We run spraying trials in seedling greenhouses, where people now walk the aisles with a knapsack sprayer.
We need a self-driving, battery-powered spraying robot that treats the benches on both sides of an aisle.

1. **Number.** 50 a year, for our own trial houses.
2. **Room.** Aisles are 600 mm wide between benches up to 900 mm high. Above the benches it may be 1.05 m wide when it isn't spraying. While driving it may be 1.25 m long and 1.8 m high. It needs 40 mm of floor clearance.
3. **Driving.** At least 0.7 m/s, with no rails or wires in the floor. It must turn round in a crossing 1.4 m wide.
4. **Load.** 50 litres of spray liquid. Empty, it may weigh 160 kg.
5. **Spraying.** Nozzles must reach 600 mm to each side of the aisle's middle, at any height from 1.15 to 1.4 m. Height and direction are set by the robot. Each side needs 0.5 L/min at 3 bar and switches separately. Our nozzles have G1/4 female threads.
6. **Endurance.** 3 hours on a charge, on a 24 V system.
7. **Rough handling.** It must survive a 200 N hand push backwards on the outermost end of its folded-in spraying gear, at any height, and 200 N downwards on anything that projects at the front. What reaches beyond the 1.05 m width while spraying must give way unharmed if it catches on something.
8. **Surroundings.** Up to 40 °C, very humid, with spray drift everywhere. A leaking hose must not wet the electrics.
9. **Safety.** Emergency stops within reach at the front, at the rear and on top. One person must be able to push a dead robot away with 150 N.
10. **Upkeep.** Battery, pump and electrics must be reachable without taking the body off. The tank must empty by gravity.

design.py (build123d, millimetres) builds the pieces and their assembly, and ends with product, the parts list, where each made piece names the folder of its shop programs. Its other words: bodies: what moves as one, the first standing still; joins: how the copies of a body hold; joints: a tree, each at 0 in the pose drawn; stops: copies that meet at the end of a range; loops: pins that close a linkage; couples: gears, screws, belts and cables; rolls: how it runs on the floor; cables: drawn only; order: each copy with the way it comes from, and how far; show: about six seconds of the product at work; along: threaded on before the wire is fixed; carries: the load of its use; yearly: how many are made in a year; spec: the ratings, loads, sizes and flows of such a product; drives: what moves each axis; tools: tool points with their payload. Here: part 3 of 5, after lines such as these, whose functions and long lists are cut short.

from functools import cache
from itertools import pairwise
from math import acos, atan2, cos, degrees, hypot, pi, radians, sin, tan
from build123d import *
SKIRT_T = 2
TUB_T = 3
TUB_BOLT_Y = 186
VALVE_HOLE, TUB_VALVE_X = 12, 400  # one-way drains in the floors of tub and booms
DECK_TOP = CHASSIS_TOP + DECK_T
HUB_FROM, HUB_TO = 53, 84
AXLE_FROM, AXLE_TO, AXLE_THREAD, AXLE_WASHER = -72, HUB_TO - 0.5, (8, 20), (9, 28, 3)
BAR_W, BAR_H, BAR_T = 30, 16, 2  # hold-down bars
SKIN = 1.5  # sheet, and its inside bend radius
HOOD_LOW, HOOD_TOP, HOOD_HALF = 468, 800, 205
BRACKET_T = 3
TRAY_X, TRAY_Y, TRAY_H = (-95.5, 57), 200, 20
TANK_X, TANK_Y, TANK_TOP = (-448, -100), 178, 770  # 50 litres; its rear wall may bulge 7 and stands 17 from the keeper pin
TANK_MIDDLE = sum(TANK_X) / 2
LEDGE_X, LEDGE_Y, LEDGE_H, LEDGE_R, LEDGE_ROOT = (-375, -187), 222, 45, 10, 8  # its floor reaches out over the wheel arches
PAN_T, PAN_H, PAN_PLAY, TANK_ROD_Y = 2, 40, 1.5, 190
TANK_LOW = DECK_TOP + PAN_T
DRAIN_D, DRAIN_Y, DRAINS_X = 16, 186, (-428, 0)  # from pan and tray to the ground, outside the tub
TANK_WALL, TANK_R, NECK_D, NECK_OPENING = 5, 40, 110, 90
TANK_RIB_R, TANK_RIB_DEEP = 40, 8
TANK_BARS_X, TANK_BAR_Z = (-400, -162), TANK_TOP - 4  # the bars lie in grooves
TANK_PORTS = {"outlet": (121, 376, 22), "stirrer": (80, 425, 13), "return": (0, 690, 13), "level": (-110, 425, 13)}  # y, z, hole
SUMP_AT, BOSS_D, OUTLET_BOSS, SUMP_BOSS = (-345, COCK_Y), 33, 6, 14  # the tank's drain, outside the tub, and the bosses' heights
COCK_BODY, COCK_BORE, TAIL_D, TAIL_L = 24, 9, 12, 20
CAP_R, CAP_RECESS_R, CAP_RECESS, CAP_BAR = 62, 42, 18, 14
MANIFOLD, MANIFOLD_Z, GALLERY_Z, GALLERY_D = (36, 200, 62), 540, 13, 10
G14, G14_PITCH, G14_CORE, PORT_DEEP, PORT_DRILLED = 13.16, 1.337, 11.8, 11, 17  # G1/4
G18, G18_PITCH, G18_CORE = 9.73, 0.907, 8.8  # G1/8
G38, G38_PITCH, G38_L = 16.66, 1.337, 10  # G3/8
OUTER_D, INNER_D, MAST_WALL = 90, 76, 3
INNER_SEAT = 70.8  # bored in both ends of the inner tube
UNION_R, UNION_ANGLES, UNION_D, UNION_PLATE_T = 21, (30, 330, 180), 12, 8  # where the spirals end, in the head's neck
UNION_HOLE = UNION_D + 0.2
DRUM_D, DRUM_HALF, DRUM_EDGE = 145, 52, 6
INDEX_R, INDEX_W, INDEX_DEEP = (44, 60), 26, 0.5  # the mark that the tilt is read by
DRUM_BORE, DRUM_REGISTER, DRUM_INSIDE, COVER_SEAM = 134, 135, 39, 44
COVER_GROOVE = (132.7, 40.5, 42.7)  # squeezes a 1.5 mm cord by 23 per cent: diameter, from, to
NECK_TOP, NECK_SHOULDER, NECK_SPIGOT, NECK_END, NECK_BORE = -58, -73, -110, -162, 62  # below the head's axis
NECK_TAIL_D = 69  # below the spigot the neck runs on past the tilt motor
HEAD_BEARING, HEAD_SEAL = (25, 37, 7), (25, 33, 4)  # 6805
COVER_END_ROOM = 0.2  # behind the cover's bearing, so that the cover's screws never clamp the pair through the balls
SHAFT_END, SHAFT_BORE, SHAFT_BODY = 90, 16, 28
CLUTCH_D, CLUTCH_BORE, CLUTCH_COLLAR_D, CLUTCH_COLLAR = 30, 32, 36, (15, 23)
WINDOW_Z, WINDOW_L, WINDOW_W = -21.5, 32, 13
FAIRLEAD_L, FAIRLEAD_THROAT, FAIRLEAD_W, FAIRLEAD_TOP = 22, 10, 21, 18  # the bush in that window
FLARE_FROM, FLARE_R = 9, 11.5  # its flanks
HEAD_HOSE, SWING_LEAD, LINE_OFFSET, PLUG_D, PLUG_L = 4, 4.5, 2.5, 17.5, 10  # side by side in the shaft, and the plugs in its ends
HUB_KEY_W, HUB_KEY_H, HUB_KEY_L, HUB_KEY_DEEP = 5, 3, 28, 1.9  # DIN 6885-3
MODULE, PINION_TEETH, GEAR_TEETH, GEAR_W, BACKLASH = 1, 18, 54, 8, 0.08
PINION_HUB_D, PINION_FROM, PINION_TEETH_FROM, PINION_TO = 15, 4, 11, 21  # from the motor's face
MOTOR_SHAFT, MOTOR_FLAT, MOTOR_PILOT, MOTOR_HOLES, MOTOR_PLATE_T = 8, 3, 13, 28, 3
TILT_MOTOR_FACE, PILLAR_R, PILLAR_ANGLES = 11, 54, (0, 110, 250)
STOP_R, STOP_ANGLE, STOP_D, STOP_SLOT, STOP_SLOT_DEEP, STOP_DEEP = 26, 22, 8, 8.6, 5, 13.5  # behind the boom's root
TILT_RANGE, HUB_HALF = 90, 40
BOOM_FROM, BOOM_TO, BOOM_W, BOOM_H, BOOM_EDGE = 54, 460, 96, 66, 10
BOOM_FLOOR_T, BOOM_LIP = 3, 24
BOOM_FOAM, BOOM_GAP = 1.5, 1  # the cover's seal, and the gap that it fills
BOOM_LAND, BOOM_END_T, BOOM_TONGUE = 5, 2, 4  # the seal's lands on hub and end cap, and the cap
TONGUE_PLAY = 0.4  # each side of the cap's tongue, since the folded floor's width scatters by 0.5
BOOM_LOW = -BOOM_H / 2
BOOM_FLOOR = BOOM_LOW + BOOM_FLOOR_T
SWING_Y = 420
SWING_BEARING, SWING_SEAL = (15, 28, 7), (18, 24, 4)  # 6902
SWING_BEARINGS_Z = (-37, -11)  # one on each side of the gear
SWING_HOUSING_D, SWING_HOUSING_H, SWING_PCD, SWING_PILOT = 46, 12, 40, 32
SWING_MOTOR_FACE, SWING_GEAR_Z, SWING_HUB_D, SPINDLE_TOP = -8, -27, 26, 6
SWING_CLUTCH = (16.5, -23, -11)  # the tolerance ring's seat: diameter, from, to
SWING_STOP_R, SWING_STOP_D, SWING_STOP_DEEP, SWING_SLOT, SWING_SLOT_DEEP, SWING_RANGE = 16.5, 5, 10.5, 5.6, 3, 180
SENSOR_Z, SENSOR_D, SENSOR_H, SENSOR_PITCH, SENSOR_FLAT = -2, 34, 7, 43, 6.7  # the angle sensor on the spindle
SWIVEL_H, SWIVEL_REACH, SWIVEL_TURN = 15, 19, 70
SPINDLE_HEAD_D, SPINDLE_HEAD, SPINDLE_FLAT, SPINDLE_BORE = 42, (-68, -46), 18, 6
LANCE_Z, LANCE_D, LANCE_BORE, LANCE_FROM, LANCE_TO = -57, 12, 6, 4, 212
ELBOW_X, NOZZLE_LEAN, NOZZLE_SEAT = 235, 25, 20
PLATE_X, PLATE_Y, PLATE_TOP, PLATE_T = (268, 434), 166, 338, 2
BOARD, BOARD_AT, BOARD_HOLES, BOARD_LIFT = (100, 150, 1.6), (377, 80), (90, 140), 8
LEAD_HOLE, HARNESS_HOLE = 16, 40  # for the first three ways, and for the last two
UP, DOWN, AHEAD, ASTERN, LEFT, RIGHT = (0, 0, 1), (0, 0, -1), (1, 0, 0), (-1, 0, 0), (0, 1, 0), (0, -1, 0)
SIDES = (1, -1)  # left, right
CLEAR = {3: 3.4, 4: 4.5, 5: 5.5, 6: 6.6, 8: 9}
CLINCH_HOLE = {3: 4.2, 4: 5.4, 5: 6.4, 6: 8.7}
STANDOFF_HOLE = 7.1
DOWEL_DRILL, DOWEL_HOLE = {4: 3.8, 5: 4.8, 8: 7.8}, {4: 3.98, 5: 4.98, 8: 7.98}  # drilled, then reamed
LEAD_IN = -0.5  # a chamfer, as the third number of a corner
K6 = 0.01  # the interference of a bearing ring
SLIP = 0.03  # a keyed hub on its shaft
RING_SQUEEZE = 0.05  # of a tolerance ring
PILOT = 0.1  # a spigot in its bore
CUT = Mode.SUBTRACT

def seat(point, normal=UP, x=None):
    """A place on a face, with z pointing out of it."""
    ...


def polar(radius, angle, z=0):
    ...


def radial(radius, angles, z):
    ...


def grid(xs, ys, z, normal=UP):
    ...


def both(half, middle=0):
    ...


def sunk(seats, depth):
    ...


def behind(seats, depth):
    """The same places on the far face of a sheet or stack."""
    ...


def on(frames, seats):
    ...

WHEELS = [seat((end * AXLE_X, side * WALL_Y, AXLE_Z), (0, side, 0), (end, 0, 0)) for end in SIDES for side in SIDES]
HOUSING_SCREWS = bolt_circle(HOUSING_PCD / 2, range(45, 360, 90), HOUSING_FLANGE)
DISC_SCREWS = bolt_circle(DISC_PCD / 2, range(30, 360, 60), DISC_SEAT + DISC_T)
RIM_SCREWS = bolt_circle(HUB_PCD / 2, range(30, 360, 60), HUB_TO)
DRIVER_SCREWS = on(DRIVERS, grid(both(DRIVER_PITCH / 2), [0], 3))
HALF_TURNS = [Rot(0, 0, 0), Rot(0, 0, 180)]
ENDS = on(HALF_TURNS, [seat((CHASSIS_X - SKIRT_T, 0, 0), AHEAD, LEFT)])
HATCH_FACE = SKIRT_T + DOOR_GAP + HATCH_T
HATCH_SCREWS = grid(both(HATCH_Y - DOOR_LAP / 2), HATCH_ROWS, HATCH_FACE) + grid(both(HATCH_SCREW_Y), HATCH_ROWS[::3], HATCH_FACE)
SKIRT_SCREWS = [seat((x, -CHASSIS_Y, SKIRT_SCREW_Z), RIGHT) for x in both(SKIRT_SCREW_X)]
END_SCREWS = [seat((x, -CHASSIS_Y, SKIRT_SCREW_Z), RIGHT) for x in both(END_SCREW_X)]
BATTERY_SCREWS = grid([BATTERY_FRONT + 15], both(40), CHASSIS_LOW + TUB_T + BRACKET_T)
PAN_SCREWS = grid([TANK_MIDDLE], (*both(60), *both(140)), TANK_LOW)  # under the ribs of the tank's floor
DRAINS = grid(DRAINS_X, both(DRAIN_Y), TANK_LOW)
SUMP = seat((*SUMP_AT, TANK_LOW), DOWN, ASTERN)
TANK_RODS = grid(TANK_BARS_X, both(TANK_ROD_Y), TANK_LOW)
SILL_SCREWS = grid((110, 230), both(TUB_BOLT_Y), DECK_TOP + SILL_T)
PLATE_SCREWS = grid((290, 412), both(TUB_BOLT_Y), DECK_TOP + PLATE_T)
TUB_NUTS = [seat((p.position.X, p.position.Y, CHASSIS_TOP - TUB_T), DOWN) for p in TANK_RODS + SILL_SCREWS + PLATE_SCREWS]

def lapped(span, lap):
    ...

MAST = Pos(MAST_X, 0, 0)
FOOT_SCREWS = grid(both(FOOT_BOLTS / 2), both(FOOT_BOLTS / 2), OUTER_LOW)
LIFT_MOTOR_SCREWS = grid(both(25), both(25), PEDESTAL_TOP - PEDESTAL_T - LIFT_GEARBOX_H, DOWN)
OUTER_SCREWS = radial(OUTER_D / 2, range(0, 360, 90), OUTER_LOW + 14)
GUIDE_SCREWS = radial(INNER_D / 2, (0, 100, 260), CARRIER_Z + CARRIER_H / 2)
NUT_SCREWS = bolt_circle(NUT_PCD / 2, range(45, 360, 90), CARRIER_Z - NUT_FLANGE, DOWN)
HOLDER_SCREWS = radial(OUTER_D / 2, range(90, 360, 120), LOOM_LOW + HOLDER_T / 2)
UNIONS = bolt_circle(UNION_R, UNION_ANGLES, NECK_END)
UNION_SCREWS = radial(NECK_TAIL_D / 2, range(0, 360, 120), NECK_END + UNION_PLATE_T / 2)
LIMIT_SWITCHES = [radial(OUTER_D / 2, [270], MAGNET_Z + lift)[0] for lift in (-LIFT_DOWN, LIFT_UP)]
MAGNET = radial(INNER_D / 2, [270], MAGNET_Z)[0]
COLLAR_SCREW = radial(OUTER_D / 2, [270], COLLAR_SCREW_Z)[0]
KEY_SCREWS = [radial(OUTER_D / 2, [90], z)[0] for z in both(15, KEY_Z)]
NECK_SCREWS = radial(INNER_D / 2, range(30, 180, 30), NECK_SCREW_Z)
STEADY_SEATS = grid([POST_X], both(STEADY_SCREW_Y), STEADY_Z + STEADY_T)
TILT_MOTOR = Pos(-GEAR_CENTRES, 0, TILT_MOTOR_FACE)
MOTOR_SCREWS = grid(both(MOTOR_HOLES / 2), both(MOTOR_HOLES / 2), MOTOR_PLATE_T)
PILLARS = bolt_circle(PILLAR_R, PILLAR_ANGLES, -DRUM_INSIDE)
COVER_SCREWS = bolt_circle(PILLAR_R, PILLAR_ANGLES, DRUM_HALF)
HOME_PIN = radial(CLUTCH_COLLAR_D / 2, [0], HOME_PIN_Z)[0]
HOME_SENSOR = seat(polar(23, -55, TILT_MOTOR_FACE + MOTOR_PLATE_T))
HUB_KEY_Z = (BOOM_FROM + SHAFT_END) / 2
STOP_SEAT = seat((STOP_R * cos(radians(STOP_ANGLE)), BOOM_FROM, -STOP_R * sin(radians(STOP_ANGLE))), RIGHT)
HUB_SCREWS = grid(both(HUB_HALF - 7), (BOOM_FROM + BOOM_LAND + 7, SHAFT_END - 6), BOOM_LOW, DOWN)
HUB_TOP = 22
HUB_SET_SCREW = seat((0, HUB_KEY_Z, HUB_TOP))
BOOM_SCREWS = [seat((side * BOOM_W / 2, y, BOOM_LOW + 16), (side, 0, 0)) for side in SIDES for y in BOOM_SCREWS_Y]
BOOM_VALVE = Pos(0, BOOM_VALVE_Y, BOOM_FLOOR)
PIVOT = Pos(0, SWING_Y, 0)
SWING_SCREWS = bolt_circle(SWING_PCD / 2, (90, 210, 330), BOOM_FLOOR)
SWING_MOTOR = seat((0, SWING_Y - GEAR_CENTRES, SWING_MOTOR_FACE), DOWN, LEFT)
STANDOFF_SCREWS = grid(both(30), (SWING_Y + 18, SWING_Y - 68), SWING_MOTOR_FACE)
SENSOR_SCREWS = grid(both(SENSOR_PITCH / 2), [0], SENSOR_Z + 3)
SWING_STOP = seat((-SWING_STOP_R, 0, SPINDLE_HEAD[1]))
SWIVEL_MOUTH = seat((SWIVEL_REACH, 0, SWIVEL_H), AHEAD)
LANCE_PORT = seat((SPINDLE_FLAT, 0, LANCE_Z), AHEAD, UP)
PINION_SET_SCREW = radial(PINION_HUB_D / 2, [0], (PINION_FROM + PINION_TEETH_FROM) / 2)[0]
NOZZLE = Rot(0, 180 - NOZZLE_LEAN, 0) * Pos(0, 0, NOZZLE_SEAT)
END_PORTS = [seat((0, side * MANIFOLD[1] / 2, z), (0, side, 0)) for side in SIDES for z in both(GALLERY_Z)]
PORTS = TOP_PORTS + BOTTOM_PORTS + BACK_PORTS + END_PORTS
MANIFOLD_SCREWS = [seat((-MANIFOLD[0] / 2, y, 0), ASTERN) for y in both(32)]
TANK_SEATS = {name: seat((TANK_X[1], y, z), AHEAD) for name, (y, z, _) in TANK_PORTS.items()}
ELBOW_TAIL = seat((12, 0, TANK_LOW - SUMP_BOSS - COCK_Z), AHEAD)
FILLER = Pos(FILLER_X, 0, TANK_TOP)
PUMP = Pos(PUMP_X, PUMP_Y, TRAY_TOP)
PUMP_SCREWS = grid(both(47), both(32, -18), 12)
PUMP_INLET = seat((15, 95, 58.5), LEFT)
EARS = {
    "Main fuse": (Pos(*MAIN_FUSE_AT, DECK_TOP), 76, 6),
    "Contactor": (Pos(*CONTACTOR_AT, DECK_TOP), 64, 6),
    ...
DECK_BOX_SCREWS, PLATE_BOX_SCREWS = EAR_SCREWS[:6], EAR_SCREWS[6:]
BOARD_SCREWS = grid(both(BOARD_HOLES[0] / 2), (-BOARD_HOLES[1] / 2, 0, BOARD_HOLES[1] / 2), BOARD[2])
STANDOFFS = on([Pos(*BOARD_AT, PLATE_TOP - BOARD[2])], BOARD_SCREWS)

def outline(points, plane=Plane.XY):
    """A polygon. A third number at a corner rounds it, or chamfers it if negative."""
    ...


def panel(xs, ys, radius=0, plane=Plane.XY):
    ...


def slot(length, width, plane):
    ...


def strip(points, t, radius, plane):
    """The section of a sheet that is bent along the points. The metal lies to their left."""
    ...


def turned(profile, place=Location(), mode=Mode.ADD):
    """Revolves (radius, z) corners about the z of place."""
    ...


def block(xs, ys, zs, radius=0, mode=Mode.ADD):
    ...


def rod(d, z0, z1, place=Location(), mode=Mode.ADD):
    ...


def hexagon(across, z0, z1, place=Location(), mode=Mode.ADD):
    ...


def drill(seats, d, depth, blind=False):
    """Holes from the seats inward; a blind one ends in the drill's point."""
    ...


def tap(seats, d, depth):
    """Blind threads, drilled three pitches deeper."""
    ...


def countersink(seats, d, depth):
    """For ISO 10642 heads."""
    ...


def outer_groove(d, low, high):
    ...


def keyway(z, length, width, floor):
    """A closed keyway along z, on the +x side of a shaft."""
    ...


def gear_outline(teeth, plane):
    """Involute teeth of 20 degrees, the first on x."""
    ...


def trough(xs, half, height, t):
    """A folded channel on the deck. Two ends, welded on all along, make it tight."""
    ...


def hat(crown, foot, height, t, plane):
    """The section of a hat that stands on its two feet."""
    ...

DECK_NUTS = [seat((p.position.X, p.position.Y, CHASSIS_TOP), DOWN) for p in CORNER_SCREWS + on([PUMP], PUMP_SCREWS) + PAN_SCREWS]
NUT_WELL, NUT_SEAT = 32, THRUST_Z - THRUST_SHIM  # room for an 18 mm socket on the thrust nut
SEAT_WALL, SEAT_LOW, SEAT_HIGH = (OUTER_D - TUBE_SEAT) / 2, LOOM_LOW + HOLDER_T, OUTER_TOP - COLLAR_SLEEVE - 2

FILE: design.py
# ================================================================ head


def head_wall(hand, end_room=0):
    """From the rim of a side wall in to its seal bore and bearing seat."""
    seal, bearing, floor = HEAD_SEAL[1] / 2, (HEAD_BEARING[1] - K6) / 2, DRUM_INSIDE + HEAD_BEARING[2] + end_room
    return [(DRUM_D / 2, hand * DRUM_HALF, DRUM_EDGE), (seal, hand * DRUM_HALF, LEAD_IN), (seal, hand * floor), (bearing, hand * floor),
            (bearing, hand * DRUM_INSIDE, LEAD_IN)]


NECK_HOLE = INNER_D + PILOT
INDEX_MARK = [(INDEX_R[0], 0), (INDEX_R[1], -INDEX_W / 2), (INDEX_R[1], INDEX_W / 2)]
DRUM_THREADS = (PILLARS, 4, 7)


REGISTER_FLOOR = DRUM_INSIDE - 0.5
STOP_SWEEP = both(TILT_RANGE, 270 - STOP_ANGLE)


def make_head_drum(register=True):
    """The cover's register is cut after the neck is welded in."""
    with BuildPart() as drum:
        turned([*head_wall(-1), (DRUM_BORE / 2, -DRUM_INSIDE, 1), (DRUM_BORE / 2, COVER_SEAM), (DRUM_D / 2, COVER_SEAM, LEAD_IN)])
        if register:
            r = DRUM_REGISTER / 2
            turned([(0, REGISTER_FLOOR), (r, REGISTER_FLOOR), (r, COVER_SEAM - 0.5), (r + 0.5, COVER_SEAM), (0, COVER_SEAM)], mode=CUT)
        drill(radial(DRUM_D / 2, [180], 0), NECK_HOLE, DRUM_D / 2 + NECK_TOP)
        with BuildSketch(Plane.XY.offset(-DRUM_HALF)):  # the tilt's hard stops
            SlotArc(CenterArc((0, 0), STOP_R, STOP_SWEEP[1], 2 * TILT_RANGE), STOP_SLOT)
        extrude(amount=STOP_SLOT_DEEP, mode=CUT)
        extrude(outline([(*corner, 1.6) for corner in INDEX_MARK], Plane.XY.offset(-DRUM_HALF)), INDEX_DEEP, mode=CUT)
        tap(*DRUM_THREADS)
    return drum.part

def make_head_cover():
    spigot = (DRUM_REGISTER - PILOT) / 2
    with BuildPart() as cover:
        turned([*head_wall(1, COVER_END_ROOM), (spigot, DRUM_INSIDE, LEAD_IN), (spigot, COVER_SEAM), (DRUM_D / 2, COVER_SEAM, LEAD_IN)])
        outer_groove(*COVER_GROOVE)
        countersink(COVER_SCREWS, 4, DRUM_HALF - DRUM_INSIDE)
    return cover.part


NECK_TAIL_WALL = (NECK_TAIL_D - NECK_BORE) / 2
UNION_THREADS = (sunk(UNION_SCREWS, NECK_TAIL_WALL + PILOT), 3, 6)


def make_head_neck():
    spigot, tail, bore = (INNER_SEAT - PILOT) / 2, NECK_TAIL_D / 2, NECK_BORE / 2
    with BuildPart() as neck:
        turned([(bore, NECK_END, LEAD_IN), (tail, NECK_END, LEAD_IN), (tail, NECK_SPIGOT), (spigot, NECK_SPIGOT + 2), (spigot, NECK_SHOULDER),
                (INNER_D / 2, NECK_SHOULDER), (INNER_D / 2, NECK_TOP, LEAD_IN), (bore, NECK_TOP, -1)])
        drill(NECK_SCREWS, 4, 9)
        countersink(UNION_SCREWS, 3, 2 * NECK_TAIL_WALL)
    return neck.part


def make_union_plate():
    """Anchors the two hose unions and the plug, so that the spirals pull on the neck. Its middle hole drains the drum."""
    top = NECK_END + UNION_PLATE_T
    with BuildPart() as plate:
        rod(NECK_BORE - 2 * PILOT, NECK_END, top)
        rod(12, NECK_END, top, mode=CUT)
        drill(sunk(UNIONS, -UNION_PLATE_T), UNION_HOLE, UNION_PLATE_T)
        tap(*UNION_THREADS)
    return plate.part


CLUTCH_GEAR = CLUTCH_COLLAR[1]
SHAFT_GROOVE = (28.6, CLUTCH_GEAR + GEAR_W, CLUTCH_GEAR + GEAR_W + 1.6)  # DIN 471


def make_cross_shaft():
    seat_r, hub_r, body, bore = (HEAD_BEARING[0] + K6) / 2, (HEAD_BEARING[0] - SLIP) / 2, SHAFT_BODY / 2, SHAFT_BORE / 2
    step, clutch = DRUM_INSIDE + HEAD_BEARING[2] + 1, CLUTCH_D / 2
    with BuildPart() as shaft:
        turned([(bore, -SHAFT_END, LEAD_IN), (hub_r, -SHAFT_END, -1), (hub_r, -step), (seat_r, -step + 1), (seat_r, -DRUM_INSIDE),
                (body, -DRUM_INSIDE), (body, CLUTCH_COLLAR[0]), (CLUTCH_COLLAR_D / 2, CLUTCH_COLLAR[0], LEAD_IN),
                (CLUTCH_COLLAR_D / 2, CLUTCH_GEAR, LEAD_IN), (clutch, CLUTCH_GEAR), (clutch, DRUM_INSIDE, -1), (seat_r, DRUM_INSIDE),
                (seat_r, step - 1), (hub_r, step), (hub_r, SHAFT_END, -1), (bore, SHAFT_END, LEAD_IN)])
        for z in both(HUB_KEY_Z):
            keyway(z, HUB_KEY_L, HUB_KEY_W, HEAD_BEARING[0] / 2 - HUB_KEY_DEEP)
        keyway(WINDOW_Z, WINDOW_L, WINDOW_W, 0)  # the way in for hoses and cables
        drill([HOME_PIN], DOWEL_HOLE[4], CLUTCH_COLLAR_D / 2)
        outer_groove(*SHAFT_GROOVE)
    return shaft.part


def make_fairlead():
    """Lines the shaft's window. Its flanks flare at the radius that hoses and leads may be bent to."""
    throat, corner = FAIRLEAD_THROAT / 2, FLARE_FROM + FLARE_R * tan(radians(30))
    flank = [(0, throat), (corner, throat, FLARE_R), tuple(Vector(corner, throat) + polar(FLARE_R, 60))[:2]]
    middle = Plane.XY.offset(WINDOW_Z)
    with BuildPart() as bush:
        extrude(panel((0, FAIRLEAD_TOP), both(FAIRLEAD_W / 2), 1, middle), FAIRLEAD_L / 2, both=True)
        rod(SHAFT_BODY + PILOT, -DRUM_INSIDE, 0, mode=CUT)
        extrude(slot(WINDOW_L - 2 * PILOT, WINDOW_W - 2 * PILOT, Plane((FAIRLEAD_TOP, 0, WINDOW_Z), x_dir=UP, z_dir=ASTERN)),
                FAIRLEAD_TOP - SHAFT_BORE / 2)
        extrude(outline([*flank, *[(p[0], -p[1], *p[2:]) for p in flank[::-1]]], middle), FAIRLEAD_L / 2, both=True, mode=CUT)
    return bush.part


def make_shaft_plug():
    """Shuts the way from a boom into the drum, round its hose and its lead."""
    with BuildPart() as plug:
        turned([(0, 0), (PLUG_D / 2, 0, -1.5), (PLUG_D / 2, PLUG_L), (0, PLUG_L)])
        for d, y in zip((HEAD_HOSE, SWING_LEAD), both(LINE_OFFSET + 0.5)):
            rod(d, 0, PLUG_L, Pos(0, y, 0), CUT)
    return plug.part


def make_tilt_gear():
    bore = CLUTCH_BORE / 2
    with BuildPart() as gear:
        extrude(gear_outline(GEAR_TEETH, Plane.XY), GEAR_W)
        turned([(0, 0), (bore + 0.5, 0), (bore, 0.5), (bore, GEAR_W), (0, GEAR_W)], mode=CUT)
    return gear.part


def tolerance_ring(shaft, bore, width):
    """A corrugated spring band between shaft and gear, which slips at a set torque."""
    with BuildPart() as ring:  # drawn plain, and a little into both
        rod(bore + RING_SQUEEZE, 0, width)
        rod(shaft - RING_SQUEEZE, 0, width, mode=CUT)
        block((0, bore), both(0.5), (0, width), mode=CUT)
    return ring.part


PINION_FLAT = MOTOR_FLAT + SLIP


def make_pinion():
    """The flat in its bore carries the torque; the set screw only keeps it in place."""
    with BuildPart() as pinion:
        extrude(gear_outline(PINION_TEETH, Plane.XY.offset(PINION_TEETH_FROM)), PINION_TO - PINION_TEETH_FROM)
        turned([(0, PINION_FROM), (PINION_HUB_D / 2, PINION_FROM, LEAD_IN), (PINION_HUB_D / 2, PINION_TEETH_FROM), (0, PINION_TEETH_FROM)])
        with BuildSketch():
            Circle(MOTOR_SHAFT / 2)
            with Locations((PINION_FLAT, 0)):
                Rectangle(2, MOTOR_SHAFT, align=(Align.MIN, Align.CENTER), mode=CUT)
        extrude(amount=PINION_TO, mode=CUT)
        drill([PINION_SET_SCREW], 4, PINION_HUB_D / 2)
    return pinion.part


def make_gearmotor():  # 58 x 40 worm gearbox, motor and encoder
    axis = seat((-40, 0, -16.5), ASTERN)
    with BuildPart() as motor:
        block((-40, 18), both(20), (-33, 0), 3)
        rod(MOTOR_PILOT - SLIP, 0, 1)
        rod(31.5, 0, 52, axis)
        rod(28, 52, 62, axis)
        rod(MOTOR_SHAFT + 0.1, -33, 1, mode=CUT)
        drill(sunk(MOTOR_SCREWS, MOTOR_PLATE_T), 4, 7)
    return motor.part


def make_gearmotor_shaft():
    with BuildPart() as shaft:
        turned([(0, -33), ((MOTOR_SHAFT - SLIP) / 2, -33), ((MOTOR_SHAFT - SLIP) / 2, 20, -0.4), (0, 20)])
        block((MOTOR_FLAT, 5), both(5), (PINION_FROM, 20), mode=CUT)
    return shaft.part


def make_tilt_motor_plate():
    """Its three lobes fit the drum's bore and its reamed hole the gearmotor's pilot, which holds the gears' centres within 0.17."""
    half = [(70, 8), (-14, 68), (-33, 62), (-45, 21), (-57, 21, 3)]
    with BuildPart() as plate:
        extrude(outline([*half, *[(p[0], -p[1], *p[2:]) for p in half[::-1]]], Plane.XY.offset(TILT_MOTOR_FACE)), MOTOR_PLATE_T)
        rod(DRUM_BORE - 2 * PILOT, 0, DRUM_HALF, mode=Mode.INTERSECT)
        rod(SHAFT_BODY + 3, 0, DRUM_HALF, mode=CUT)
        block((0, FAIRLEAD_TOP + 1.5), both(FAIRLEAD_W / 2 + 1.5), (0, DRUM_HALF), 2, CUT)  # the fairlead passes here
        rod(MOTOR_PILOT, 0, MOTOR_PLATE_T, TILT_MOTOR, CUT)
        drill(on([TILT_MOTOR], MOTOR_SCREWS) + COVER_SCREWS, CLEAR[4], DRUM_HALF)
        drill([HOME_SENSOR], 5, MOTOR_PLATE_T)
    return plate.part


# ================================================================ boom and lances

HUB_KEYWAY = HEAD_BEARING[0] / 2 + 1.2
HUB_THREADS = (sunk(HUB_SCREWS, BOOM_FLOOR_T), 5, 10)
BOOM_END = BOOM_TO - BOOM_END_T
FLOOR_Y, FLOOR_INSET = (BOOM_FROM + BOOM_LAND, BOOM_END - BOOM_LAND), SKIN + BOOM_GAP


def boom_section(inset, y, narrower=0):
    """The cover's outline, or one that far inside it, facing the mast. The floor's underside lies open, so insets count from there at the foot."""
    half, top, lift = BOOM_W / 2 - inset - narrower, BOOM_H / 2 - inset, max(0, inset - FLOOR_INSET)
    side = [(half, BOOM_LOW + lift, 2 * BOOM_FLOOR_T - lift if inset else 3), (half, top, BOOM_EDGE - inset)]
    return outline([*side, *[(-x, z, r) for x, z, r in side[::-1]]], Plane.XZ.offset(-y))


# Nothing is open to the spray: the floor's two ends and the swing housing are bedded in sealant, the hub is set on the shaft with retaining
# compound, the cover lies on a foam seal all round, and a one-way valve lets out what a leaking swivel drips. The gears run in grease.
def make_boom_hub():
    """Its flange closes the boom's root."""
    half = [(HUB_HALF, BOOM_FLOOR, 1), (HUB_HALF, -12, 6), (14, HUB_TOP, 8)]
    with BuildPart() as hub:
        extrude(outline([*half, *[(-x, z, r) for x, z, r in half[::-1]]], Plane.XZ.offset(-SHAFT_END)), SHAFT_END - BOOM_FROM)
        extrude(boom_section(FLOOR_INSET, FLOOR_Y[0]), BOOM_LAND)
        r = HEAD_BEARING[0] / 2
        turned([(0, BOOM_FROM), (r + 0.5, BOOM_FROM), (r, BOOM_FROM + 0.5), (r, SHAFT_END), (0, SHAFT_END)], seat((0, 0, 0), LEFT), CUT)
        block(both(HUB_KEY_W / 2), (BOOM_FROM, SHAFT_END), (0, HUB_KEYWAY), mode=CUT)
        drill([HUB_SET_SCREW], 5, HUB_TOP)
        tap(*HUB_THREADS)
        drill([STOP_SEAT], DOWEL_HOLE[STOP_D], STOP_DEEP + 2, blind=True)
    return hub.part


FLOOR_THREADS = (sunk(BOOM_SCREWS, FLOOR_INSET), 3, BOOM_FLOOR_T)
FLOOR_STANDOFFS = sunk(STANDOFF_SCREWS, SWING_MOTOR_FACE - BOOM_LOW)


def make_boom_floor():
    half = BOOM_W / 2 - FLOOR_INSET
    with BuildPart() as floor:
        points = [(-half, BOOM_LOW + BOOM_LIP), (-half, BOOM_LOW), (half, BOOM_LOW), (half, BOOM_LOW + BOOM_LIP)]
        extrude(strip(points, BOOM_FLOOR_T, BOOM_FLOOR_T, Plane.XZ.offset(-FLOOR_Y[1])), FLOOR_Y[1] - FLOOR_Y[0])
        drill([PIVOT * Pos(0, 0, BOOM_FLOOR)], SWING_PILOT, BOOM_FLOOR_T)
        drill(on([PIVOT], SWING_SCREWS), CLEAR[3], BOOM_FLOOR_T)
        drill(HUB_SCREWS, CLEAR[5], BOOM_FLOOR_T)
        drill(sunk(FLOOR_STANDOFFS, -BOOM_FLOOR_T), STANDOFF_HOLE, BOOM_FLOOR_T)
        drill(*FLOOR_THREADS)
        drill([BOOM_VALVE], VALVE_HOLE, BOOM_FLOOR_T)
    return floor.part


def boom_skin(inset, t, low):
    """A channel over the boom, from its root to the end cap."""
    half, top, end = BOOM_W / 2 - inset, BOOM_H / 2 - inset, BOOM_END - 2 * PILOT
    extrude(strip([(half, low), (half, top), (-half, top), (-half, low)], t, BOOM_EDGE - inset - t, Plane.XZ.offset(-end)), end - BOOM_FROM)
    drill(BOOM_SCREWS, CLEAR[3], FLOOR_INSET)


def make_boom_cover():
    """Open at both ends, so that its legs spring over the seal."""
    with BuildPart() as cover:
        boom_skin(0, SKIN, BOOM_LOW + 2)
    return cover.part


def make_boom_seal():
    with BuildPart() as seal:
        boom_skin(FLOOR_INSET - BOOM_FOAM, BOOM_FOAM, BOOM_LOW + 2 * BOOM_FLOOR_T)
        block(both(BOOM_W / 2), FLOOR_Y, (BOOM_LOW + BOOM_LIP, BOOM_H / 2), mode=CUT)
    return seal.part


END_POCKET = (both(BOOM_W / 2 - 9.5), (BOOM_LOW + 7, BOOM_H / 2 - 9.5), 8)


def make_boom_end():
    """A cap with a land for the cover's seal, and a tongue that is bonded on to the floor; the adhesive fills the play at its sides."""
    with BuildPart() as end:
        extrude(boom_section(0, BOOM_TO), BOOM_END_T)
        extrude(boom_section(FLOOR_INSET, BOOM_END), BOOM_LAND)
        extrude(boom_section(FLOOR_INSET + BOOM_FLOOR_T + PILOT, FLOOR_Y[1], TONGUE_PLAY - PILOT), BOOM_TONGUE)
        extrude(panel(*END_POCKET, Plane.XZ.offset(-BOOM_END)), BOOM_LAND + BOOM_TONGUE, dir=RIGHT, mode=CUT)
    return end.part


# The lance's two bearings stand 26 apart: the gear's 590 N at the clutch's torque loads the lower with 350, and the pair reaches its static
# rating of 2250 N at 58 N m, when the lance has long bent (33 N m).
SWING_SEAT, SWING_SHOULDER = SWING_BEARING[1] - K6, SWING_SEAL[1]
HOUSING_LOW = BOOM_LOW - SWING_HOUSING_H
SWING_THREADS = (sunk(SWING_SCREWS, BOOM_FLOOR_T), 3, 6)


def make_swing_housing():
    r, spigot, shoulder, low = SWING_HOUSING_D / 2, (SWING_PILOT - PILOT) / 2, SWING_SHOULDER / 2, SWING_BEARINGS_Z[0]
    seal_top, web = HOUSING_LOW + SWING_SEAL[2], shoulder - 1.5
    with BuildPart() as housing:
        turned([(shoulder, HOUSING_LOW, LEAD_IN), (r, HOUSING_LOW, -2), (r, BOOM_LOW, LEAD_IN), (spigot, BOOM_LOW), (spigot, BOOM_FLOOR, LEAD_IN),
                (SWING_SEAT / 2, BOOM_FLOOR, -0.3), (SWING_SEAT / 2, low), (shoulder, low), (shoulder, low - 1), (web, low - 1), (web, seal_top),
                (shoulder, seal_top)])
        with BuildSketch(Plane.XY.offset(HOUSING_LOW)):  # the swing's hard stops
            SlotArc(CenterArc((0, 0), SWING_STOP_R, 180, SWING_RANGE), SWING_SLOT)
        extrude(amount=SWING_SLOT_DEEP, mode=CUT)
        tap(*SWING_THREADS)
    return housing.part


UPPER_BEARING_TOP = SWING_BEARINGS_Z[1] + SWING_BEARING[2]
SPINDLE_GROOVE = (14.3, UPPER_BEARING_TOP, UPPER_BEARING_TOP + 1.1)  # DIN 471
G18_DEEP = 7
LANCE_THREAD, LANCE_CORE = SPINDLE_FLAT - LANCE_FROM + 1, SPINDLE_FLAT + 4


def make_lance_spindle():
    (low, high), head, land, seat_r = SPINDLE_HEAD, SPINDLE_HEAD_D / 2, SWING_SEAL[0] / 2, SWING_BEARING[0] / 2
    with BuildPart() as spindle:
        turned([(0, low), (head, low, -1.5), (head, high, LEAD_IN), (land, high), (land, SWING_BEARINGS_Z[0], LEAD_IN), (seat_r, SWING_BEARINGS_Z[0]),
                (seat_r, SPINDLE_TOP, LEAD_IN), (0, SPINDLE_TOP)])
        block((SPINDLE_FLAT, head), both(head), SPINDLE_HEAD, mode=CUT)
        block((SENSOR_FLAT, head), both(head), (SENSOR_Z, SPINDLE_TOP), mode=CUT)  # turns the angle sensor
        outer_groove(*SPINDLE_GROOVE)
        top = [Pos(0, 0, SPINDLE_TOP)]
        drill(top, G18, G18_DEEP)  # G1/8
        drill(top, G18_CORE, G18_DEEP + 3, blind=True)
        drill(top, SPINDLE_BORE, SPINDLE_TOP - LANCE_Z - 1, blind=True)
        drill([LANCE_PORT], LANCE_D, LANCE_THREAD)  # M12 x 1
        drill([LANCE_PORT], LANCE_D - 1, LANCE_CORE, blind=True)
        drill([SWING_STOP], DOWEL_HOLE[SWING_STOP_D], SWING_STOP_DEEP + 2, blind=True)
    return spindle.part


def make_swing_gear():
    """Its hub is the spacer between the two inner rings."""
    nose, top, (seat_d, seat_from, hub_top) = 9.5, SWING_GEAR_Z + GEAR_W, SWING_CLUTCH
    with BuildPart() as gear:
        extrude(gear_outline(GEAR_TEETH, Plane.XY.offset(SWING_GEAR_Z)), GEAR_W)
        turned([(0, BOOM_FLOOR), (nose, BOOM_FLOOR), (nose, top), (SWING_HUB_D / 2, top), (SWING_HUB_D / 2, hub_top - 1, LEAD_IN), (nose, hub_top - 1),
                (nose, hub_top), (0, hub_top)])
        rod(SWING_BEARING[0] + SLIP, BOOM_FLOOR, hub_top, mode=CUT)
        rod(seat_d, seat_from, hub_top, mode=CUT)
    return gear.part


SWING_PLATE = (both(37), (SWING_Y - 75, SWING_Y + 25), (SWING_MOTOR_FACE - MOTOR_PLATE_T, SWING_MOTOR_FACE))
SWING_SEAT_TOP = UPPER_BEARING_TOP + 0.2
SENSOR_THREADS = (on([PIVOT], sunk(SENSOR_SCREWS, 3)), 3, SENSOR_Z - SWING_BEARINGS_Z[1])


def make_swing_motor_plate():
    """Carries the upper bearing and the gearmotor. Both seats are bored in one set-up, and so fix the gears' centres."""
    low, r = SWING_BEARINGS_Z[1], SWING_SEAT / 2
    with BuildPart() as plate:
        block(*SWING_PLATE, 5)
        block(both(SENSOR_PITCH / 2 + 4.5), both(SENSOR_D / 2 + 0.5, SWING_Y), (SWING_MOTOR_FACE, SENSOR_Z), 8)
        turned([(0, low), (r + 0.5, low), (r, low + 0.5), (r, SWING_SEAT_TOP), (SWING_SHOULDER / 2, SWING_SEAT_TOP), (SWING_SHOULDER / 2, SENSOR_Z),
                (0, SENSOR_Z)], PIVOT, CUT)
        rod(MOTOR_PILOT, 0, MOTOR_PLATE_T, SWING_MOTOR, CUT)
        drill(on([SWING_MOTOR], MOTOR_SCREWS) + STANDOFF_SCREWS, CLEAR[4], MOTOR_PLATE_T)
        drill(*SENSOR_THREADS)
    return plate.part


def sensor_rotor(play, mode):
    rod(20 + play, SENSOR_Z + 0.1 - play, SENSOR_Z + SENSOR_H - 0.1 + play, mode=mode)
    rod(24 + play, SENSOR_Z + 2 - play / 2, SENSOR_Z + 5 + play / 2, mode=mode)


def make_sensor_case():
    """Reads the lance's own angle, behind the clutch, so a slip loses nothing and the swing needs no homing."""
    with BuildPart() as case:
        rod(SENSOR_D, SENSOR_Z, SENSOR_Z + SENSOR_H)
        extrude(slot(SENSOR_PITCH + 8, 8, Plane.XY.offset(SENSOR_Z)), 3)
        sensor_rotor(0.2, CUT)
        drill(SENSOR_SCREWS, CLEAR[3], 3)
    return case.part


def make_sensor_rotor():
    with BuildPart() as rotor:
        sensor_rotor(0, Mode.ADD)
        with BuildSketch(Plane.XY.offset(SENSOR_Z)):
            Circle(SWING_BEARING[0] / 2 + SLIP)
            with Locations((SENSOR_FLAT + SLIP, 0)):
                Rectangle(2, SWING_BEARING[0], align=(Align.MIN, Align.CENTER), mode=CUT)
        extrude(amount=SENSOR_H, mode=CUT)
    return rotor.part


def make_swivel_stem():
    """The half of a rotary elbow that turns with the lance."""
    with BuildPart() as stem:
        turned([(0, -6), (G18 / 2, -6), (G18 / 2, 0), (3.5, 0), (3.5, 6), (5, 6), (5, 9), (0, 9)])
        hexagon(13, 0, 4)
        rod(4, -6, 9, mode=CUT)
    return stem.part


def make_swivel_elbow():
    """The half that stays with the boom's hose."""
    with BuildPart() as elbow:
        turned([(0, 4.1), (7, 4.1), (7, SWIVEL_H + 6.5, 3), (0, SWIVEL_H + 6.5)])
        rod(9, -SWIVEL_REACH, 0, SWIVEL_MOUTH)
        turned([(0, 4), (3.55, 4), (3.55, 5.95), (5.05, 5.95), (5.05, 9.05), (2, 9.05), (2, SWIVEL_H + 2.5), (0, SWIVEL_H + 2.5)], mode=CUT)
        drill([SWIVEL_MOUTH], 3, SWIVEL_REACH)
        drill([SWIVEL_MOUTH], HEAD_HOSE, 12)
    return elbow.part


def make_lance():
    r, length = LANCE_D / 2, LANCE_TO - LANCE_FROM
    with BuildPart() as lance:
        turned([(LANCE_BORE / 2, 0), (r, 0, -0.7), (r, length, -0.7), (LANCE_BORE / 2, length)])
    return lance.part


ELBOW_SOCKET = seat((LANCE_TO - ELBOW_X, 0, 0), ASTERN)


def make_lance_elbow():
    with BuildPart() as elbow:
        Sphere(9.5, rotation=(90, 0, 0))
        hexagon(16, -4, LANCE_D, ELBOW_SOCKET)
        rod(13, LANCE_TO - ELBOW_X + 4, -4, ELBOW_SOCKET)
        rod(12, 4 - NOZZLE_SEAT, -6, NOZZLE)
        hexagon(16, -6, 0, NOZZLE)
        rod(G14, 0, 9, NOZZLE)
        rod(8, 6, 13)  # the swivel's lock screw
        rod(LANCE_D, 0, LANCE_D, ELBOW_SOCKET, CUT)
        rod(6, LANCE_TO - ELBOW_X - 2.5, 0, ELBOW_SOCKET, CUT)
        rod(5, -NOZZLE_SEAT, 9, NOZZLE, CUT)
    return elbow.part


def make_nozzle():
    with BuildPart() as nozzle:
        turned([(G14 / 2, 0), (14, 0, 3), (15, 17), (23, 23, 4), (23, 45, 4), (17, 45), (9, 30), (0.75, 30), (0.75, 26), (4, 22), (4, 10),
                (G14 / 2, 10)])
    return nozzle.part


# ================================================================ wet bay


# Tray and pan are bedded in sealant round their screws, rods and drains. The tray's two drains pass 8 L/min, the pump gives 5.
PAN_ROOM = PAN_PLAY + PAN_T
TRAY = (TRAY_X, TRAY_Y, TRAY_H, SKIN)
TANK_PAN = (lapped(TANK_X, PAN_ROOM), LEDGE_Y + PAN_ROOM, PAN_H, PAN_T)


def make_drip_tray():
    with BuildPart() as tray:
        trough(*TRAY)
        drill(DRAINS, DRAIN_D, PAN_T)
        drill(sunk(on([PUMP], PUMP_SCREWS), 12), CLEAR[5], SKIN)
    return tray.part


def make_tank_pan():
    """Its walls hold the full tank when the robot brakes; the bars only keep it from lifting."""
    with BuildPart() as tray:
        trough(*TANK_PAN)
        drill(DRAINS, DRAIN_D, PAN_T)
        drill(PAN_SCREWS, CLEAR[5], PAN_T)
        drill(TANK_RODS, CLEAR[6], PAN_T)
        drill([Pos(*SUMP_AT, TANK_LOW)], HARNESS_HOLE + 3, PAN_T)  # round the grommet that seals the drain's boss
    return tray.part


def trough_end(xs, half, height, t):
    with BuildPart() as end:
        extrude(outline([(-half, 0, 2 * t), (half, 0, 2 * t), (half, height), (-half, height)]), t)
    return end.part


def trough_ends(xs, half, height, t):
    return [seat((x, 0, DECK_TOP), AHEAD, LEFT) for x in (xs[0], xs[1] - t)]


@cache
def tank_outside():
    (x0, x1), r = TANK_X, TANK_RIB_R
    off, half = r - TANK_RIB_DEEP, BAR_W / 2 - 2.6
    with BuildPart() as body:
        block(TANK_X, both(TANK_Y), (TANK_LOW, TANK_TOP))
        fillet(body.edges().filter_by(lambda edge: edge.center().Z > TANK_LOW + 1), TANK_R)
        with BuildPart() as ledges:
            block(LEDGE_X, both(LEDGE_Y), (TANK_LOW, TANK_LOW + LEDGE_H))
            fillet(ledges.edges().filter_by(lambda edge: edge.center().Z > TANK_LOW + 1), LEDGE_R + 2)
        fillet(body.edges(Select.NEW).filter_by(lambda edge: edge.center().Z > TANK_LOW + 1), LEDGE_ROOT)
        fillet(body.faces().sort_by(Axis.Z)[0].edges(), LEDGE_R)
        for x, z in [*[(x, z) for x in (x0 - off, x1 + off) for z in (490, 610)], (-212, TANK_TOP + off)]:
            rod(2 * r, -TANK_Y, TANK_Y, seat((x, 0, z), LEFT), CUT)  # stiffening ribs, along the pull
        ribs = grid(both(65, TANK_MIDDLE), both(TANK_Y + off), TANK_LOW + LEDGE_H)
        ribs += [seat((TANK_MIDDLE, 10 * side, TANK_LOW - off), (0, side, 0), DOWN) for side in SIDES]  # the floor drains between these two
        for rib in ribs:
            turned([(0, 0), (r, 0, r - 1), (r, TANK_TOP), (0, TANK_TOP)], rib, CUT)
        for x in TANK_BARS_X:
            groove = [(x - half, TANK_BAR_Z), (x + half, TANK_BAR_Z), (x + half + 9, TANK_BAR_Z + 6), (x - half - 9, TANK_BAR_Z + 6)]
            extrude(outline(groove, Plane.XZ), TANK_Y, both=True, mode=CUT)
    return body.part


@cache
def tank_room():
    """What the wall encloses."""
    return offset(tank_outside(), -TANK_WALL)


BOSS_HOLE = TANK_PORTS["outlet"][2]
NECK_LEDGE = 8


def make_tank():
    outside, room = tank_outside(), tank_room()
    with BuildPart() as tank:
        add(outside)
        add(room, mode=CUT)
        drill([FILLER], NECK_OPENING, 2 * TANK_WALL)
        drill([SUMP], BOSS_HOLE, 2 * TANK_WALL)
        for name, (_, _, hole) in TANK_PORTS.items():
            drill([TANK_SEATS[name]], hole, 2 * TANK_WALL)
    return tank.part


def make_filler_neck():
    r, high = NECK_OPENING / 2 - 0.05, HOOD_TOP - TANK_TOP
    with BuildPart() as neck:
        turned([(r - 3, -8), (r, -8, -1), (r, 0), (NECK_D / 2 + 8, 0), (NECK_D / 2 + 8, 4), (NECK_D / 2, 4), (NECK_D / 2, high), (48, high, -1),
                (48, NECK_LEDGE), (r - 3, NECK_LEDGE)])
    return neck.part


def make_filler_basket():  # its mesh is drawn plain
    top = NECK_LEDGE + 2
    with BuildPart() as basket:
        turned([(0, -110), (36, -110, 5), (41, NECK_LEDGE), (47, NECK_LEDGE), (47, top), (40, top), (35, -109, 4), (0, -109)])
    return basket.part


def make_tank_cap():
    """Stands 5 proud of the hood, and is turned by a bar across its recess."""
    top = 5
    floor = top - CAP_RECESS
    with BuildPart() as cap:
        turned([(0, floor - 2.5), (CAP_RECESS_R + 2.5, floor - 2.5, 5), (CAP_RECESS_R + 2.5, 0), (NECK_D / 2, 0), (NECK_D / 2, -22), (CAP_R, -22),
                (CAP_R, top, 3), (CAP_RECESS_R, top, 2), (CAP_RECESS_R, floor, 3), (0, floor)])
        block(both(CAP_BAR / 2), both(CAP_RECESS_R + 1), (floor, top - 1))
        rod(2, floor - 2.5, top, mode=CUT)  # vent
    return cap.part


def tank_boss(high, inward):
    """A spin-weld boss, G3/8."""
    r, thread = BOSS_HOLE / 2 - 0.05, high - G38_L - 1
    with BuildPart() as boss:
        turned([(6, -inward), (r, -inward), (r, 0), (BOSS_D / 2, 0), (BOSS_D / 2, high, -1), (G38 / 2, high), (G38 / 2, thread), (6, thread)])
    return boss.part


def hose_tail(place):
    r, bore = TAIL_D / 2, COCK_BORE / 2
    turned([(bore, 0), (r, 0), (r, TAIL_L - 8), (r + 0.8, TAIL_L - 8), (r, TAIL_L), (bore, TAIL_L)], place)


COCK_BALL, COCK_STEM = 16, seat((0, 0, 0), AHEAD)


def make_cock_body():
    middle = Pos(0, 0, COCK_BODY / 2)
    with BuildPart() as body:
        rod(G38, -G38_L, 0)
        hexagon(22, 0, COCK_BODY, Rot(0, 0, 30))
        hose_tail(Pos(0, 0, COCK_BODY))
        rod(COCK_BORE, -G38_L, COCK_BODY, mode=CUT)
        rod(6.1, 0, 12, middle * COCK_STEM, CUT)
        with Locations(middle):
            Sphere(COCK_BALL / 2 + 0.05, mode=CUT)
    return body.part


def make_cock_ball():
    """Ball, stem and lever. The lever lies along the bore."""
    with BuildPart() as ball:
        Sphere(COCK_BALL / 2)
        rod(6, 0, 15, COCK_STEM)
        extrude(slot(38, 12, Plane((14, 0, 13), x_dir=UP, z_dir=AHEAD)), 6)
        rod(COCK_BORE, -COCK_BALL, COCK_BALL, mode=CUT)
    return ball.part


UNION_L = 14


def make_drain_union():
    with BuildPart() as union:
        hexagon(22, 0, UNION_L)
        hose_tail(Pos(0, 0, UNION_L))
        rod(G38, 0, G38_L, mode=CUT)
        rod(COCK_BORE, 0, UNION_L, mode=CUT)
    return union.part


def make_sump_elbow():
    reach, _, drop = ELBOW_TAIL.position
    with BuildPart() as elbow:
        rod(G38, -G38_L, 0)
        turned([(0, 0), (10, 0), (10, drop + 9, 4), (0, drop + 9)])
        hexagon(22, 0, 6)
        rod(TAIL_D + 3, -reach, 0, ELBOW_TAIL)
        hose_tail(ELBOW_TAIL)
        rod(COCK_BORE + 2, -G38_L, drop + 5, mode=CUT)
        drill([ELBOW_TAIL], COCK_BORE, reach)
    return elbow.part


def tank_tail(hole, bore):
    """A spin-weld hose tail."""
    with BuildPart() as tail:
        turned([(bore / 2 - 1.5, -8), (hole / 2 - 0.05, -8), (hole / 2 - 0.05, 0), (hole / 2 + 7, 0), (hole / 2 + 7, 4), (bore / 2, 4),
                (bore / 2, 16), (bore / 2 + 0.8, 16), (bore / 2, 24), (bore / 2 - 1.5, 24)])
    return tail.part


def make_level_switch():
    r = TANK_PORTS["level"][2] / 2
    with BuildPart() as switch:
        turned([(0, -40), (r - 0.05, -40, 2), (r - 0.05, 0), (r + 7, 0), (r + 7, 4), (r, 4), (r, 16), (0, 16)])
    return switch.part

def hose_end(bore, outside):
    """The end of a hose on its tail, with its ear clip. It runs on from z = 0."""
    r = outside / 2
    with BuildPart() as end:
        turned([(bore / 2, -18), (r, -18), (r, -16), (r + 0.6, -16), (r + 0.6, -9), (r, -9), (r, 0), (bore / 2, 0)])
        block((r, r + 3), both(3), (-16, -9))
    return end.part


def make_pump():
    along = seat((0, 0, 55), LEFT)
    with BuildPart() as pump:
        for foot in PUMP_SCREWS:
            rod(18, -12, -3, foot)  # rubber mounts
        block(both(56), both(41, -18), (9, 12), 9)
        block(both(20), both(32, -18), (12, 25))
        rod(74, -95, 25, along)
        extrude(panel(both(42), both(42), 16, Plane(along).offset(25)), 70)
        rod(9, 90, 120, Pos(0, 60, 0))  # delivery tail
        drill([PUMP_INLET], 20.96, 12)
        drill(PUMP_SCREWS, CLEAR[5], 12)
    return pump.part


def make_suction_filter():
    with BuildPart() as strainer:
        turned([(4.5, -11), (10.48, -11), (10.48, 0), (16, 0), (16, 10), (24, 12), (24, 48, 5), (6, 48), (6, 70), (4.5, 70)])
    return strainer.part


def make_manifold():
    """The upper gallery takes the pump's flow and spills the surplus to the tank. Only what is sprayed passes the meter into the lower."""
    with BuildPart() as manifold:
        Box(*MANIFOLD)
        drill(END_PORTS[:2], GALLERY_D, MANIFOLD[1])
        drill(PORTS, G14_CORE, PORT_DRILLED, blind=True)
        drill(PORTS, G14, PORT_DEEP)
        drill(MANIFOLD_SCREWS, CLEAR[5], MANIFOLD[0])
    return manifold.part


def port_unit(body, bore):
    """A unit that screws into a G1/4 port: its profile above the hexagon, and its passage."""
    with BuildPart() as unit:
        hexagon(19, 0, 7)
        turned([(0, -9), (G14 / 2, -9, -0.7), (G14 / 2, 7), *body, (0, body[-1][1])])
        if bore:
            rod(bore, -9, body[-1][1], mode=CUT)
    return unit.part


def make_solenoid_valve():
    return port_unit([(10, 7), (10, 16), (14, 16), (14, 52, 2), (7, 52), (7, 68)], 4)


def make_dump_valve():
    return port_unit([(10, 7), (10, 16), (14, 16), (14, 52, 2), (4.5, 52), (4.5, 72)], 4)


def make_regulator():
    return port_unit([(13, 7), (13, 34), (14.5, 34), (14.5, 52, 2), (4.5, 52), (4.5, 72)], 6)


def make_line_filter():
    return port_unit([(14.5, 7), (14.5, 52, 3), (4.5, 52), (4.5, 72)], 6)


def make_flow_meter():
    return port_unit([(9, 7), (9, 12), (14, 14), (14, 42, 3), (4.5, 42), (4.5, 62)], 6)


def make_port_tail():
    return port_unit([(4.5, 7), (4.5, 27)], 6)


def make_pressure_sensor():
    return port_unit([(10.5, 7), (10.5, 45), (6, 48), (6, 58)], 0)


def make_port_plug():
    return port_unit([(8, 7), (8, 7.5)], 0)


# ================================================================ electrics

PLATE_NUTS = {4: behind(PLATE_BOX_SCREWS, 3 + PLATE_T), 3: behind(STANDOFFS, PLATE_T)}


def make_electronics_plate():
    with BuildPart() as plate:
        extrude(hat(PLATE_Y, TUB_BOLT_Y + 12, PLATE_TOP - DECK_TOP, PLATE_T, Plane((PLATE_X[0], 0, DECK_TOP), x_dir=LEFT, z_dir=AHEAD)),
                PLATE_X[1] - PLATE_X[0])
        drill(PLATE_SCREWS, CLEAR[6], PLATE_T)
        for d, seats in PLATE_NUTS.items():
            drill(seats, CLINCH_HOLE[d], PLATE_T)
    return plate.part


def make_controller():
    with BuildPart() as board:
        block(both(BOARD[0] / 2), both(BOARD[1] / 2), (0, BOARD[2]))
        drill(BOARD_SCREWS, 3.2, BOARD[2])
    return board.part


def eared_box(name, width, height, fins=0, studs=()):
    """A bought box on a base with two screw ears."""
    _, pitch, ear = EARS[name]
    with BuildPart() as box:
        block(both(width / 2), both(pitch / 2 + 6), (0, ear), 3)
        block(both(width / 2), both(pitch / 2 - 7), (ear, height), 3)
        for k in range(fins):
            block(both(width / 4 / fins, (k + 0.5) * width / fins - width / 2), both(pitch / 2), (height - 8, height), mode=CUT)
        for y in studs:
            rod(10, height, height + 10, Pos(0, y, 0))
        drill(grid([0], both(pitch / 2), ear), CLEAR[4], ear)
    return box.part


# ================================================================ standard parts


@cache
def bearing_ring(size, outer):
    bore, outside, width = size
    split = bore + 0.32 * (outside - bore)
    r0, r1 = ((split + 0.4) / 2, outside / 2) if outer else (bore / 2, split / 2)
    with BuildPart() as ring:
        turned([(r0, 0), (r1, 0, -0.3), (r1, width, -0.3), (r0, width)] if outer else [(r0, 0, -0.3), (r1, 0), (r1, width), (r0, width, -0.3)])
    return ring.part


def lip_seal(bore, outside, width):
    r0, r1 = bore / 2, outside / 2
    with BuildPart() as seal:
        turned([(r0, 0.5), (r0 + 1.2, 0.5), (r0 + 1.2, width - 1.2), (r1 - 1.2, width - 1.2), (r1 - 1.2, 0), (r1, 0), (r1, width), (r0 + 0.5, width)])
    return seal.part


def o_ring(bore, cord):
    with BuildPart() as ring:
        Torus((bore + cord) / 2, cord / 2)
    return ring.part


def circlip(bore, outside, thickness):
    with BuildPart() as clip:
        rod(outside, 0, thickness)
        rod(bore, 0, thickness, mode=CUT)
        block((0, outside), both(bore / 16), (0, thickness), mode=CUT)
    return clip.part


def parallel_key(width, height, length):
    with BuildPart() as key:
        extrude(slot(length, width, Plane((0, 0, 0), x_dir=UP, z_dir=AHEAD)), height)
    return key.part


def grommet(hole, sheet, *lines):  # its lips are drawn narrow
    """Has a bore that fits each line: its diameter, or its diameter and place."""
    r, lip = hole / 2, hole / 2 + 1
    with BuildPart() as ring:
        turned([(0, -sheet - 2), (lip, -sheet - 2, -0.8), (lip, -sheet), (r, -sheet), (r, 0), (lip, 0), (lip, 2, -0.8), (0, 2)])
        for d, *place in (line if isinstance(line, tuple) else (line, 0, 0) for line in lines):
            rod(d, -sheet - 2, 2, Pos(*place), CUT)
    return ring.part


def make_drain_valve():
    """A grommet whose slit membrane lets water out, and none in."""
    r, low = VALVE_HOLE / 2, -TUB_T - 3
    with BuildPart() as valve:
        turned([(0, low), (r - 1, low), (r + 0.5, -TUB_T), (r, -TUB_T), (r, 0), (r + 1.5, 0), (r + 1.5, 1), (r / 2, 1), (r / 2, low + 1), (0, low + 1)])
        block(both(r / 2 - 0.5), both(0.1), (low, 0), mode=CUT)
    return valve.part


def hex_nut(d, across, height, insert=0):
    with BuildPart() as nut:
        hexagon(across, 0, height)
        if insert:
            turned([(0, height), (0.47 * across, height), (0.4 * across, height + insert), (0, height + insert)])
        rod(d, 0, height + insert, mode=CUT)
    return nut.part


def pillar(d, across, length, stud):
    """A hexagon standoff with a stud below and a tapped hole above."""
    with BuildPart() as post:
        hexagon(across, 0, length)
        rod(d, -stud, 0)
        drill([Pos(0, 0, length)], d, min(10, length - 1))
    return post.part


CAP_HEAD = {3: (5.5, 2.5), 4: (7, 3), 5: (8.5, 4), 6: (10, 5), 8: (13, 6)}  # head, key
BUTTON_HEAD = {3: (5.7, 2), 4: (7.6, 2.5), 5: (9.5, 3), 6: (10.5, 4), 8: (14, 5)}
NUTS = {"ISO4032 M4": (7, 3.2), "ISO4032 M6": (10, 5.2), "ISO7040 M6": (10, 5.2, 1.8), "ISO4035 M5": (8, 2.5), "ISO4035 M8x1": (13, 4),
        "ISO4035 M12x1": (18, 6)}
CLINCH_NUT = {3: (6.3, 1.5), 4: (7.9, 2), 5: (8.7, 2), 6: (11, 4)}


@cache
def fastener(name):
    """A screw, nut, washer, rod or pin by its standard name."""
    kind, size = name.split()
    d, *rest = (float(n) for n in size.lstrip("M").split("x"))
    if name in NUTS:
        return hex_nut(d, *NUTS[name])
    r, length = d / 2, rest[0] if rest else 0
    shank = [(0, -length), (r, -length, -0.12 * d)]
    with BuildPart() as part:
        if kind == "ISO4762":
            head, key = CAP_HEAD[d]
            turned([*shank, (r, 0), (head / 2, 0), (head / 2, d, -0.1 * d), (0, d)])
            hexagon(key, 0.45 * d, d, mode=CUT)
        elif kind == "ISO7380":
            head, key = BUTTON_HEAD[d]
            turned([*shank, (r, 0), (head / 2, 0), (head / 2, 0.08 * d), (0.44 * head, 0.25 * d), (0.2 * head, 0.55 * d), (0, 0.55 * d)])
            hexagon(key, 0.2 * d, d, mode=CUT)
        elif kind == "ISO10642":
            turned([*shank, (r, -0.62 * d), (1.12 * d, 0), (0, 0)])
            hexagon(BUTTON_HEAD[d][1], -0.45 * d, 0, mode=CUT)
        elif kind == "ISO4026":
            turned([*shank, (r, 0), (0, 0)])
            hexagon(r, -r, 0, mode=CUT)
        elif kind == "CLINCH":
            head, high = CLINCH_NUT[d]
            turned([(r, -0.9), (CLINCH_HOLE[d] / 2, -0.9), (CLINCH_HOLE[d] / 2, 0), (head / 2, 0), (head / 2, high), (r, high)])
        elif kind == "STANDOFF":
            turned([(r, 0), (STANDOFF_HOLE / 2, 0), (STANDOFF_HOLE / 2, length), (r, length)])
        elif kind == "ISO7089":
            turned([(r + 0.2, 0), (d, 0), (d, 1.6), (r + 0.2, 1.6)])
        elif kind == "ROD":
            rod(d, -length, 0)
        else:
            rod(d, 0, length)
    return part.part


def at(places, piece):
    return [place * piece for place in places]


def lifted(places, *offset):
    return [place * Pos(*offset) for place in places]


TANK_NUTS = grid(TANK_BARS_X, both(TANK_ROD_Y), TANK_BAR_Z + BAR_T)
# Screws and plain nuts of the wheels, mast, head and booms go in with medium thread locker. Every thread in the liquid's way or through the
# outer tube's wall, and the three countersunk screws of the head's cover, are sealed: in metal with anaerobic sealant, in plastics with PTFE tape.
FASTENERS = {
    "Tub nut": ("CLINCH M6", TUB_NUTS),
    "Battery nut": ("CLINCH M6", behind(BATTERY_SCREWS, BRACKET_T + TUB_T)),
    "Battery washer": ("ISO7089 M6", BATTERY_SCREWS),
    "Battery screw": ("ISO4762 M6x12", sunk(BATTERY_SCREWS, -1.6)),
    "Hatch nut": ("CLINCH M5", on(ENDS, behind(HATCH_SCREWS, HATCH_FACE))),
    "Hatch screw": ("ISO7380 M5x10", on(ENDS, HATCH_SCREWS)),
    "Stay nut": ("CLINCH M5", on(HALF_TURNS, behind(SKIRT_SCREWS + END_SCREWS, SKIRT_T + TUB_T))),
    "Skirt screw": ("ISO7380 M5x10", on(HALF_TURNS, SKIRT_SCREWS + END_SCREWS)),
    "Deck nut": ("CLINCH M5", DECK_NUTS),
    "Housing screw": ("ISO4762 M6x25", on(WHEELS, HOUSING_SCREWS)),
    "Wheel screw": ("ISO7380 M8x20", lifted(WHEELS, 0, 0, HUB_TO + AXLE_WASHER[2])),
    "Disc screw": ("ISO7380 M5x12", on(WHEELS, DISC_SCREWS)),
    "Rim screw": ("ISO4762 M6x16", on(WHEELS, RIM_SCREWS)),
    "Driver nut": ("CLINCH M4", behind(DRIVER_SCREWS, 3 + TUB_T)),
    "Driver screw": ("ISO4762 M4x8", DRIVER_SCREWS),
    "Lift motor screw": ("ISO4762 M5x50", on([MAST], LIFT_MOTOR_SCREWS)),
    "Foot screw": ("ISO4762 M8x20", on([MAST], FOOT_SCREWS)),
    "Thrust nut": ("ISO4035 M12x1", [MAST * seat((0, 0, NUT_SEAT), DOWN)]),
    "Outer tube screw": ("ISO7380 M6x12", on([MAST], OUTER_SCREWS)),
    "Holder screw": ("ISO7380 M4x10", on([MAST], HOLDER_SCREWS)),
    "Lead nut screw": ("ISO4762 M5x20", on([MAST], NUT_SCREWS)),
    "Guide screw": ("ISO7380 M5x12", on([MAST], GUIDE_SCREWS)),
    "Mast magnet": ("MAGNET 6x3", [MAST * MAGNET * Pos(0, 0, -3.1)]),
    "Limit switch nut": ("ISO4035 M8x1", on([MAST], LIMIT_SWITCHES)),
    "Collar screw": ("ISO7380 M4x6", [MAST * COLLAR_SCREW]),
    "Collar nut": ("ISO4032 M4", behind([MAST * COLLAR_SCREW], SEAT_WALL + 0.15)),
    "Key screw": ("ISO7380 M5x8", on([MAST], KEY_SCREWS)),
    "Sill screw": ("ISO4762 M6x16", SILL_SCREWS),
    "Steady washer": ("ISO7089 M6", STEADY_SEATS),
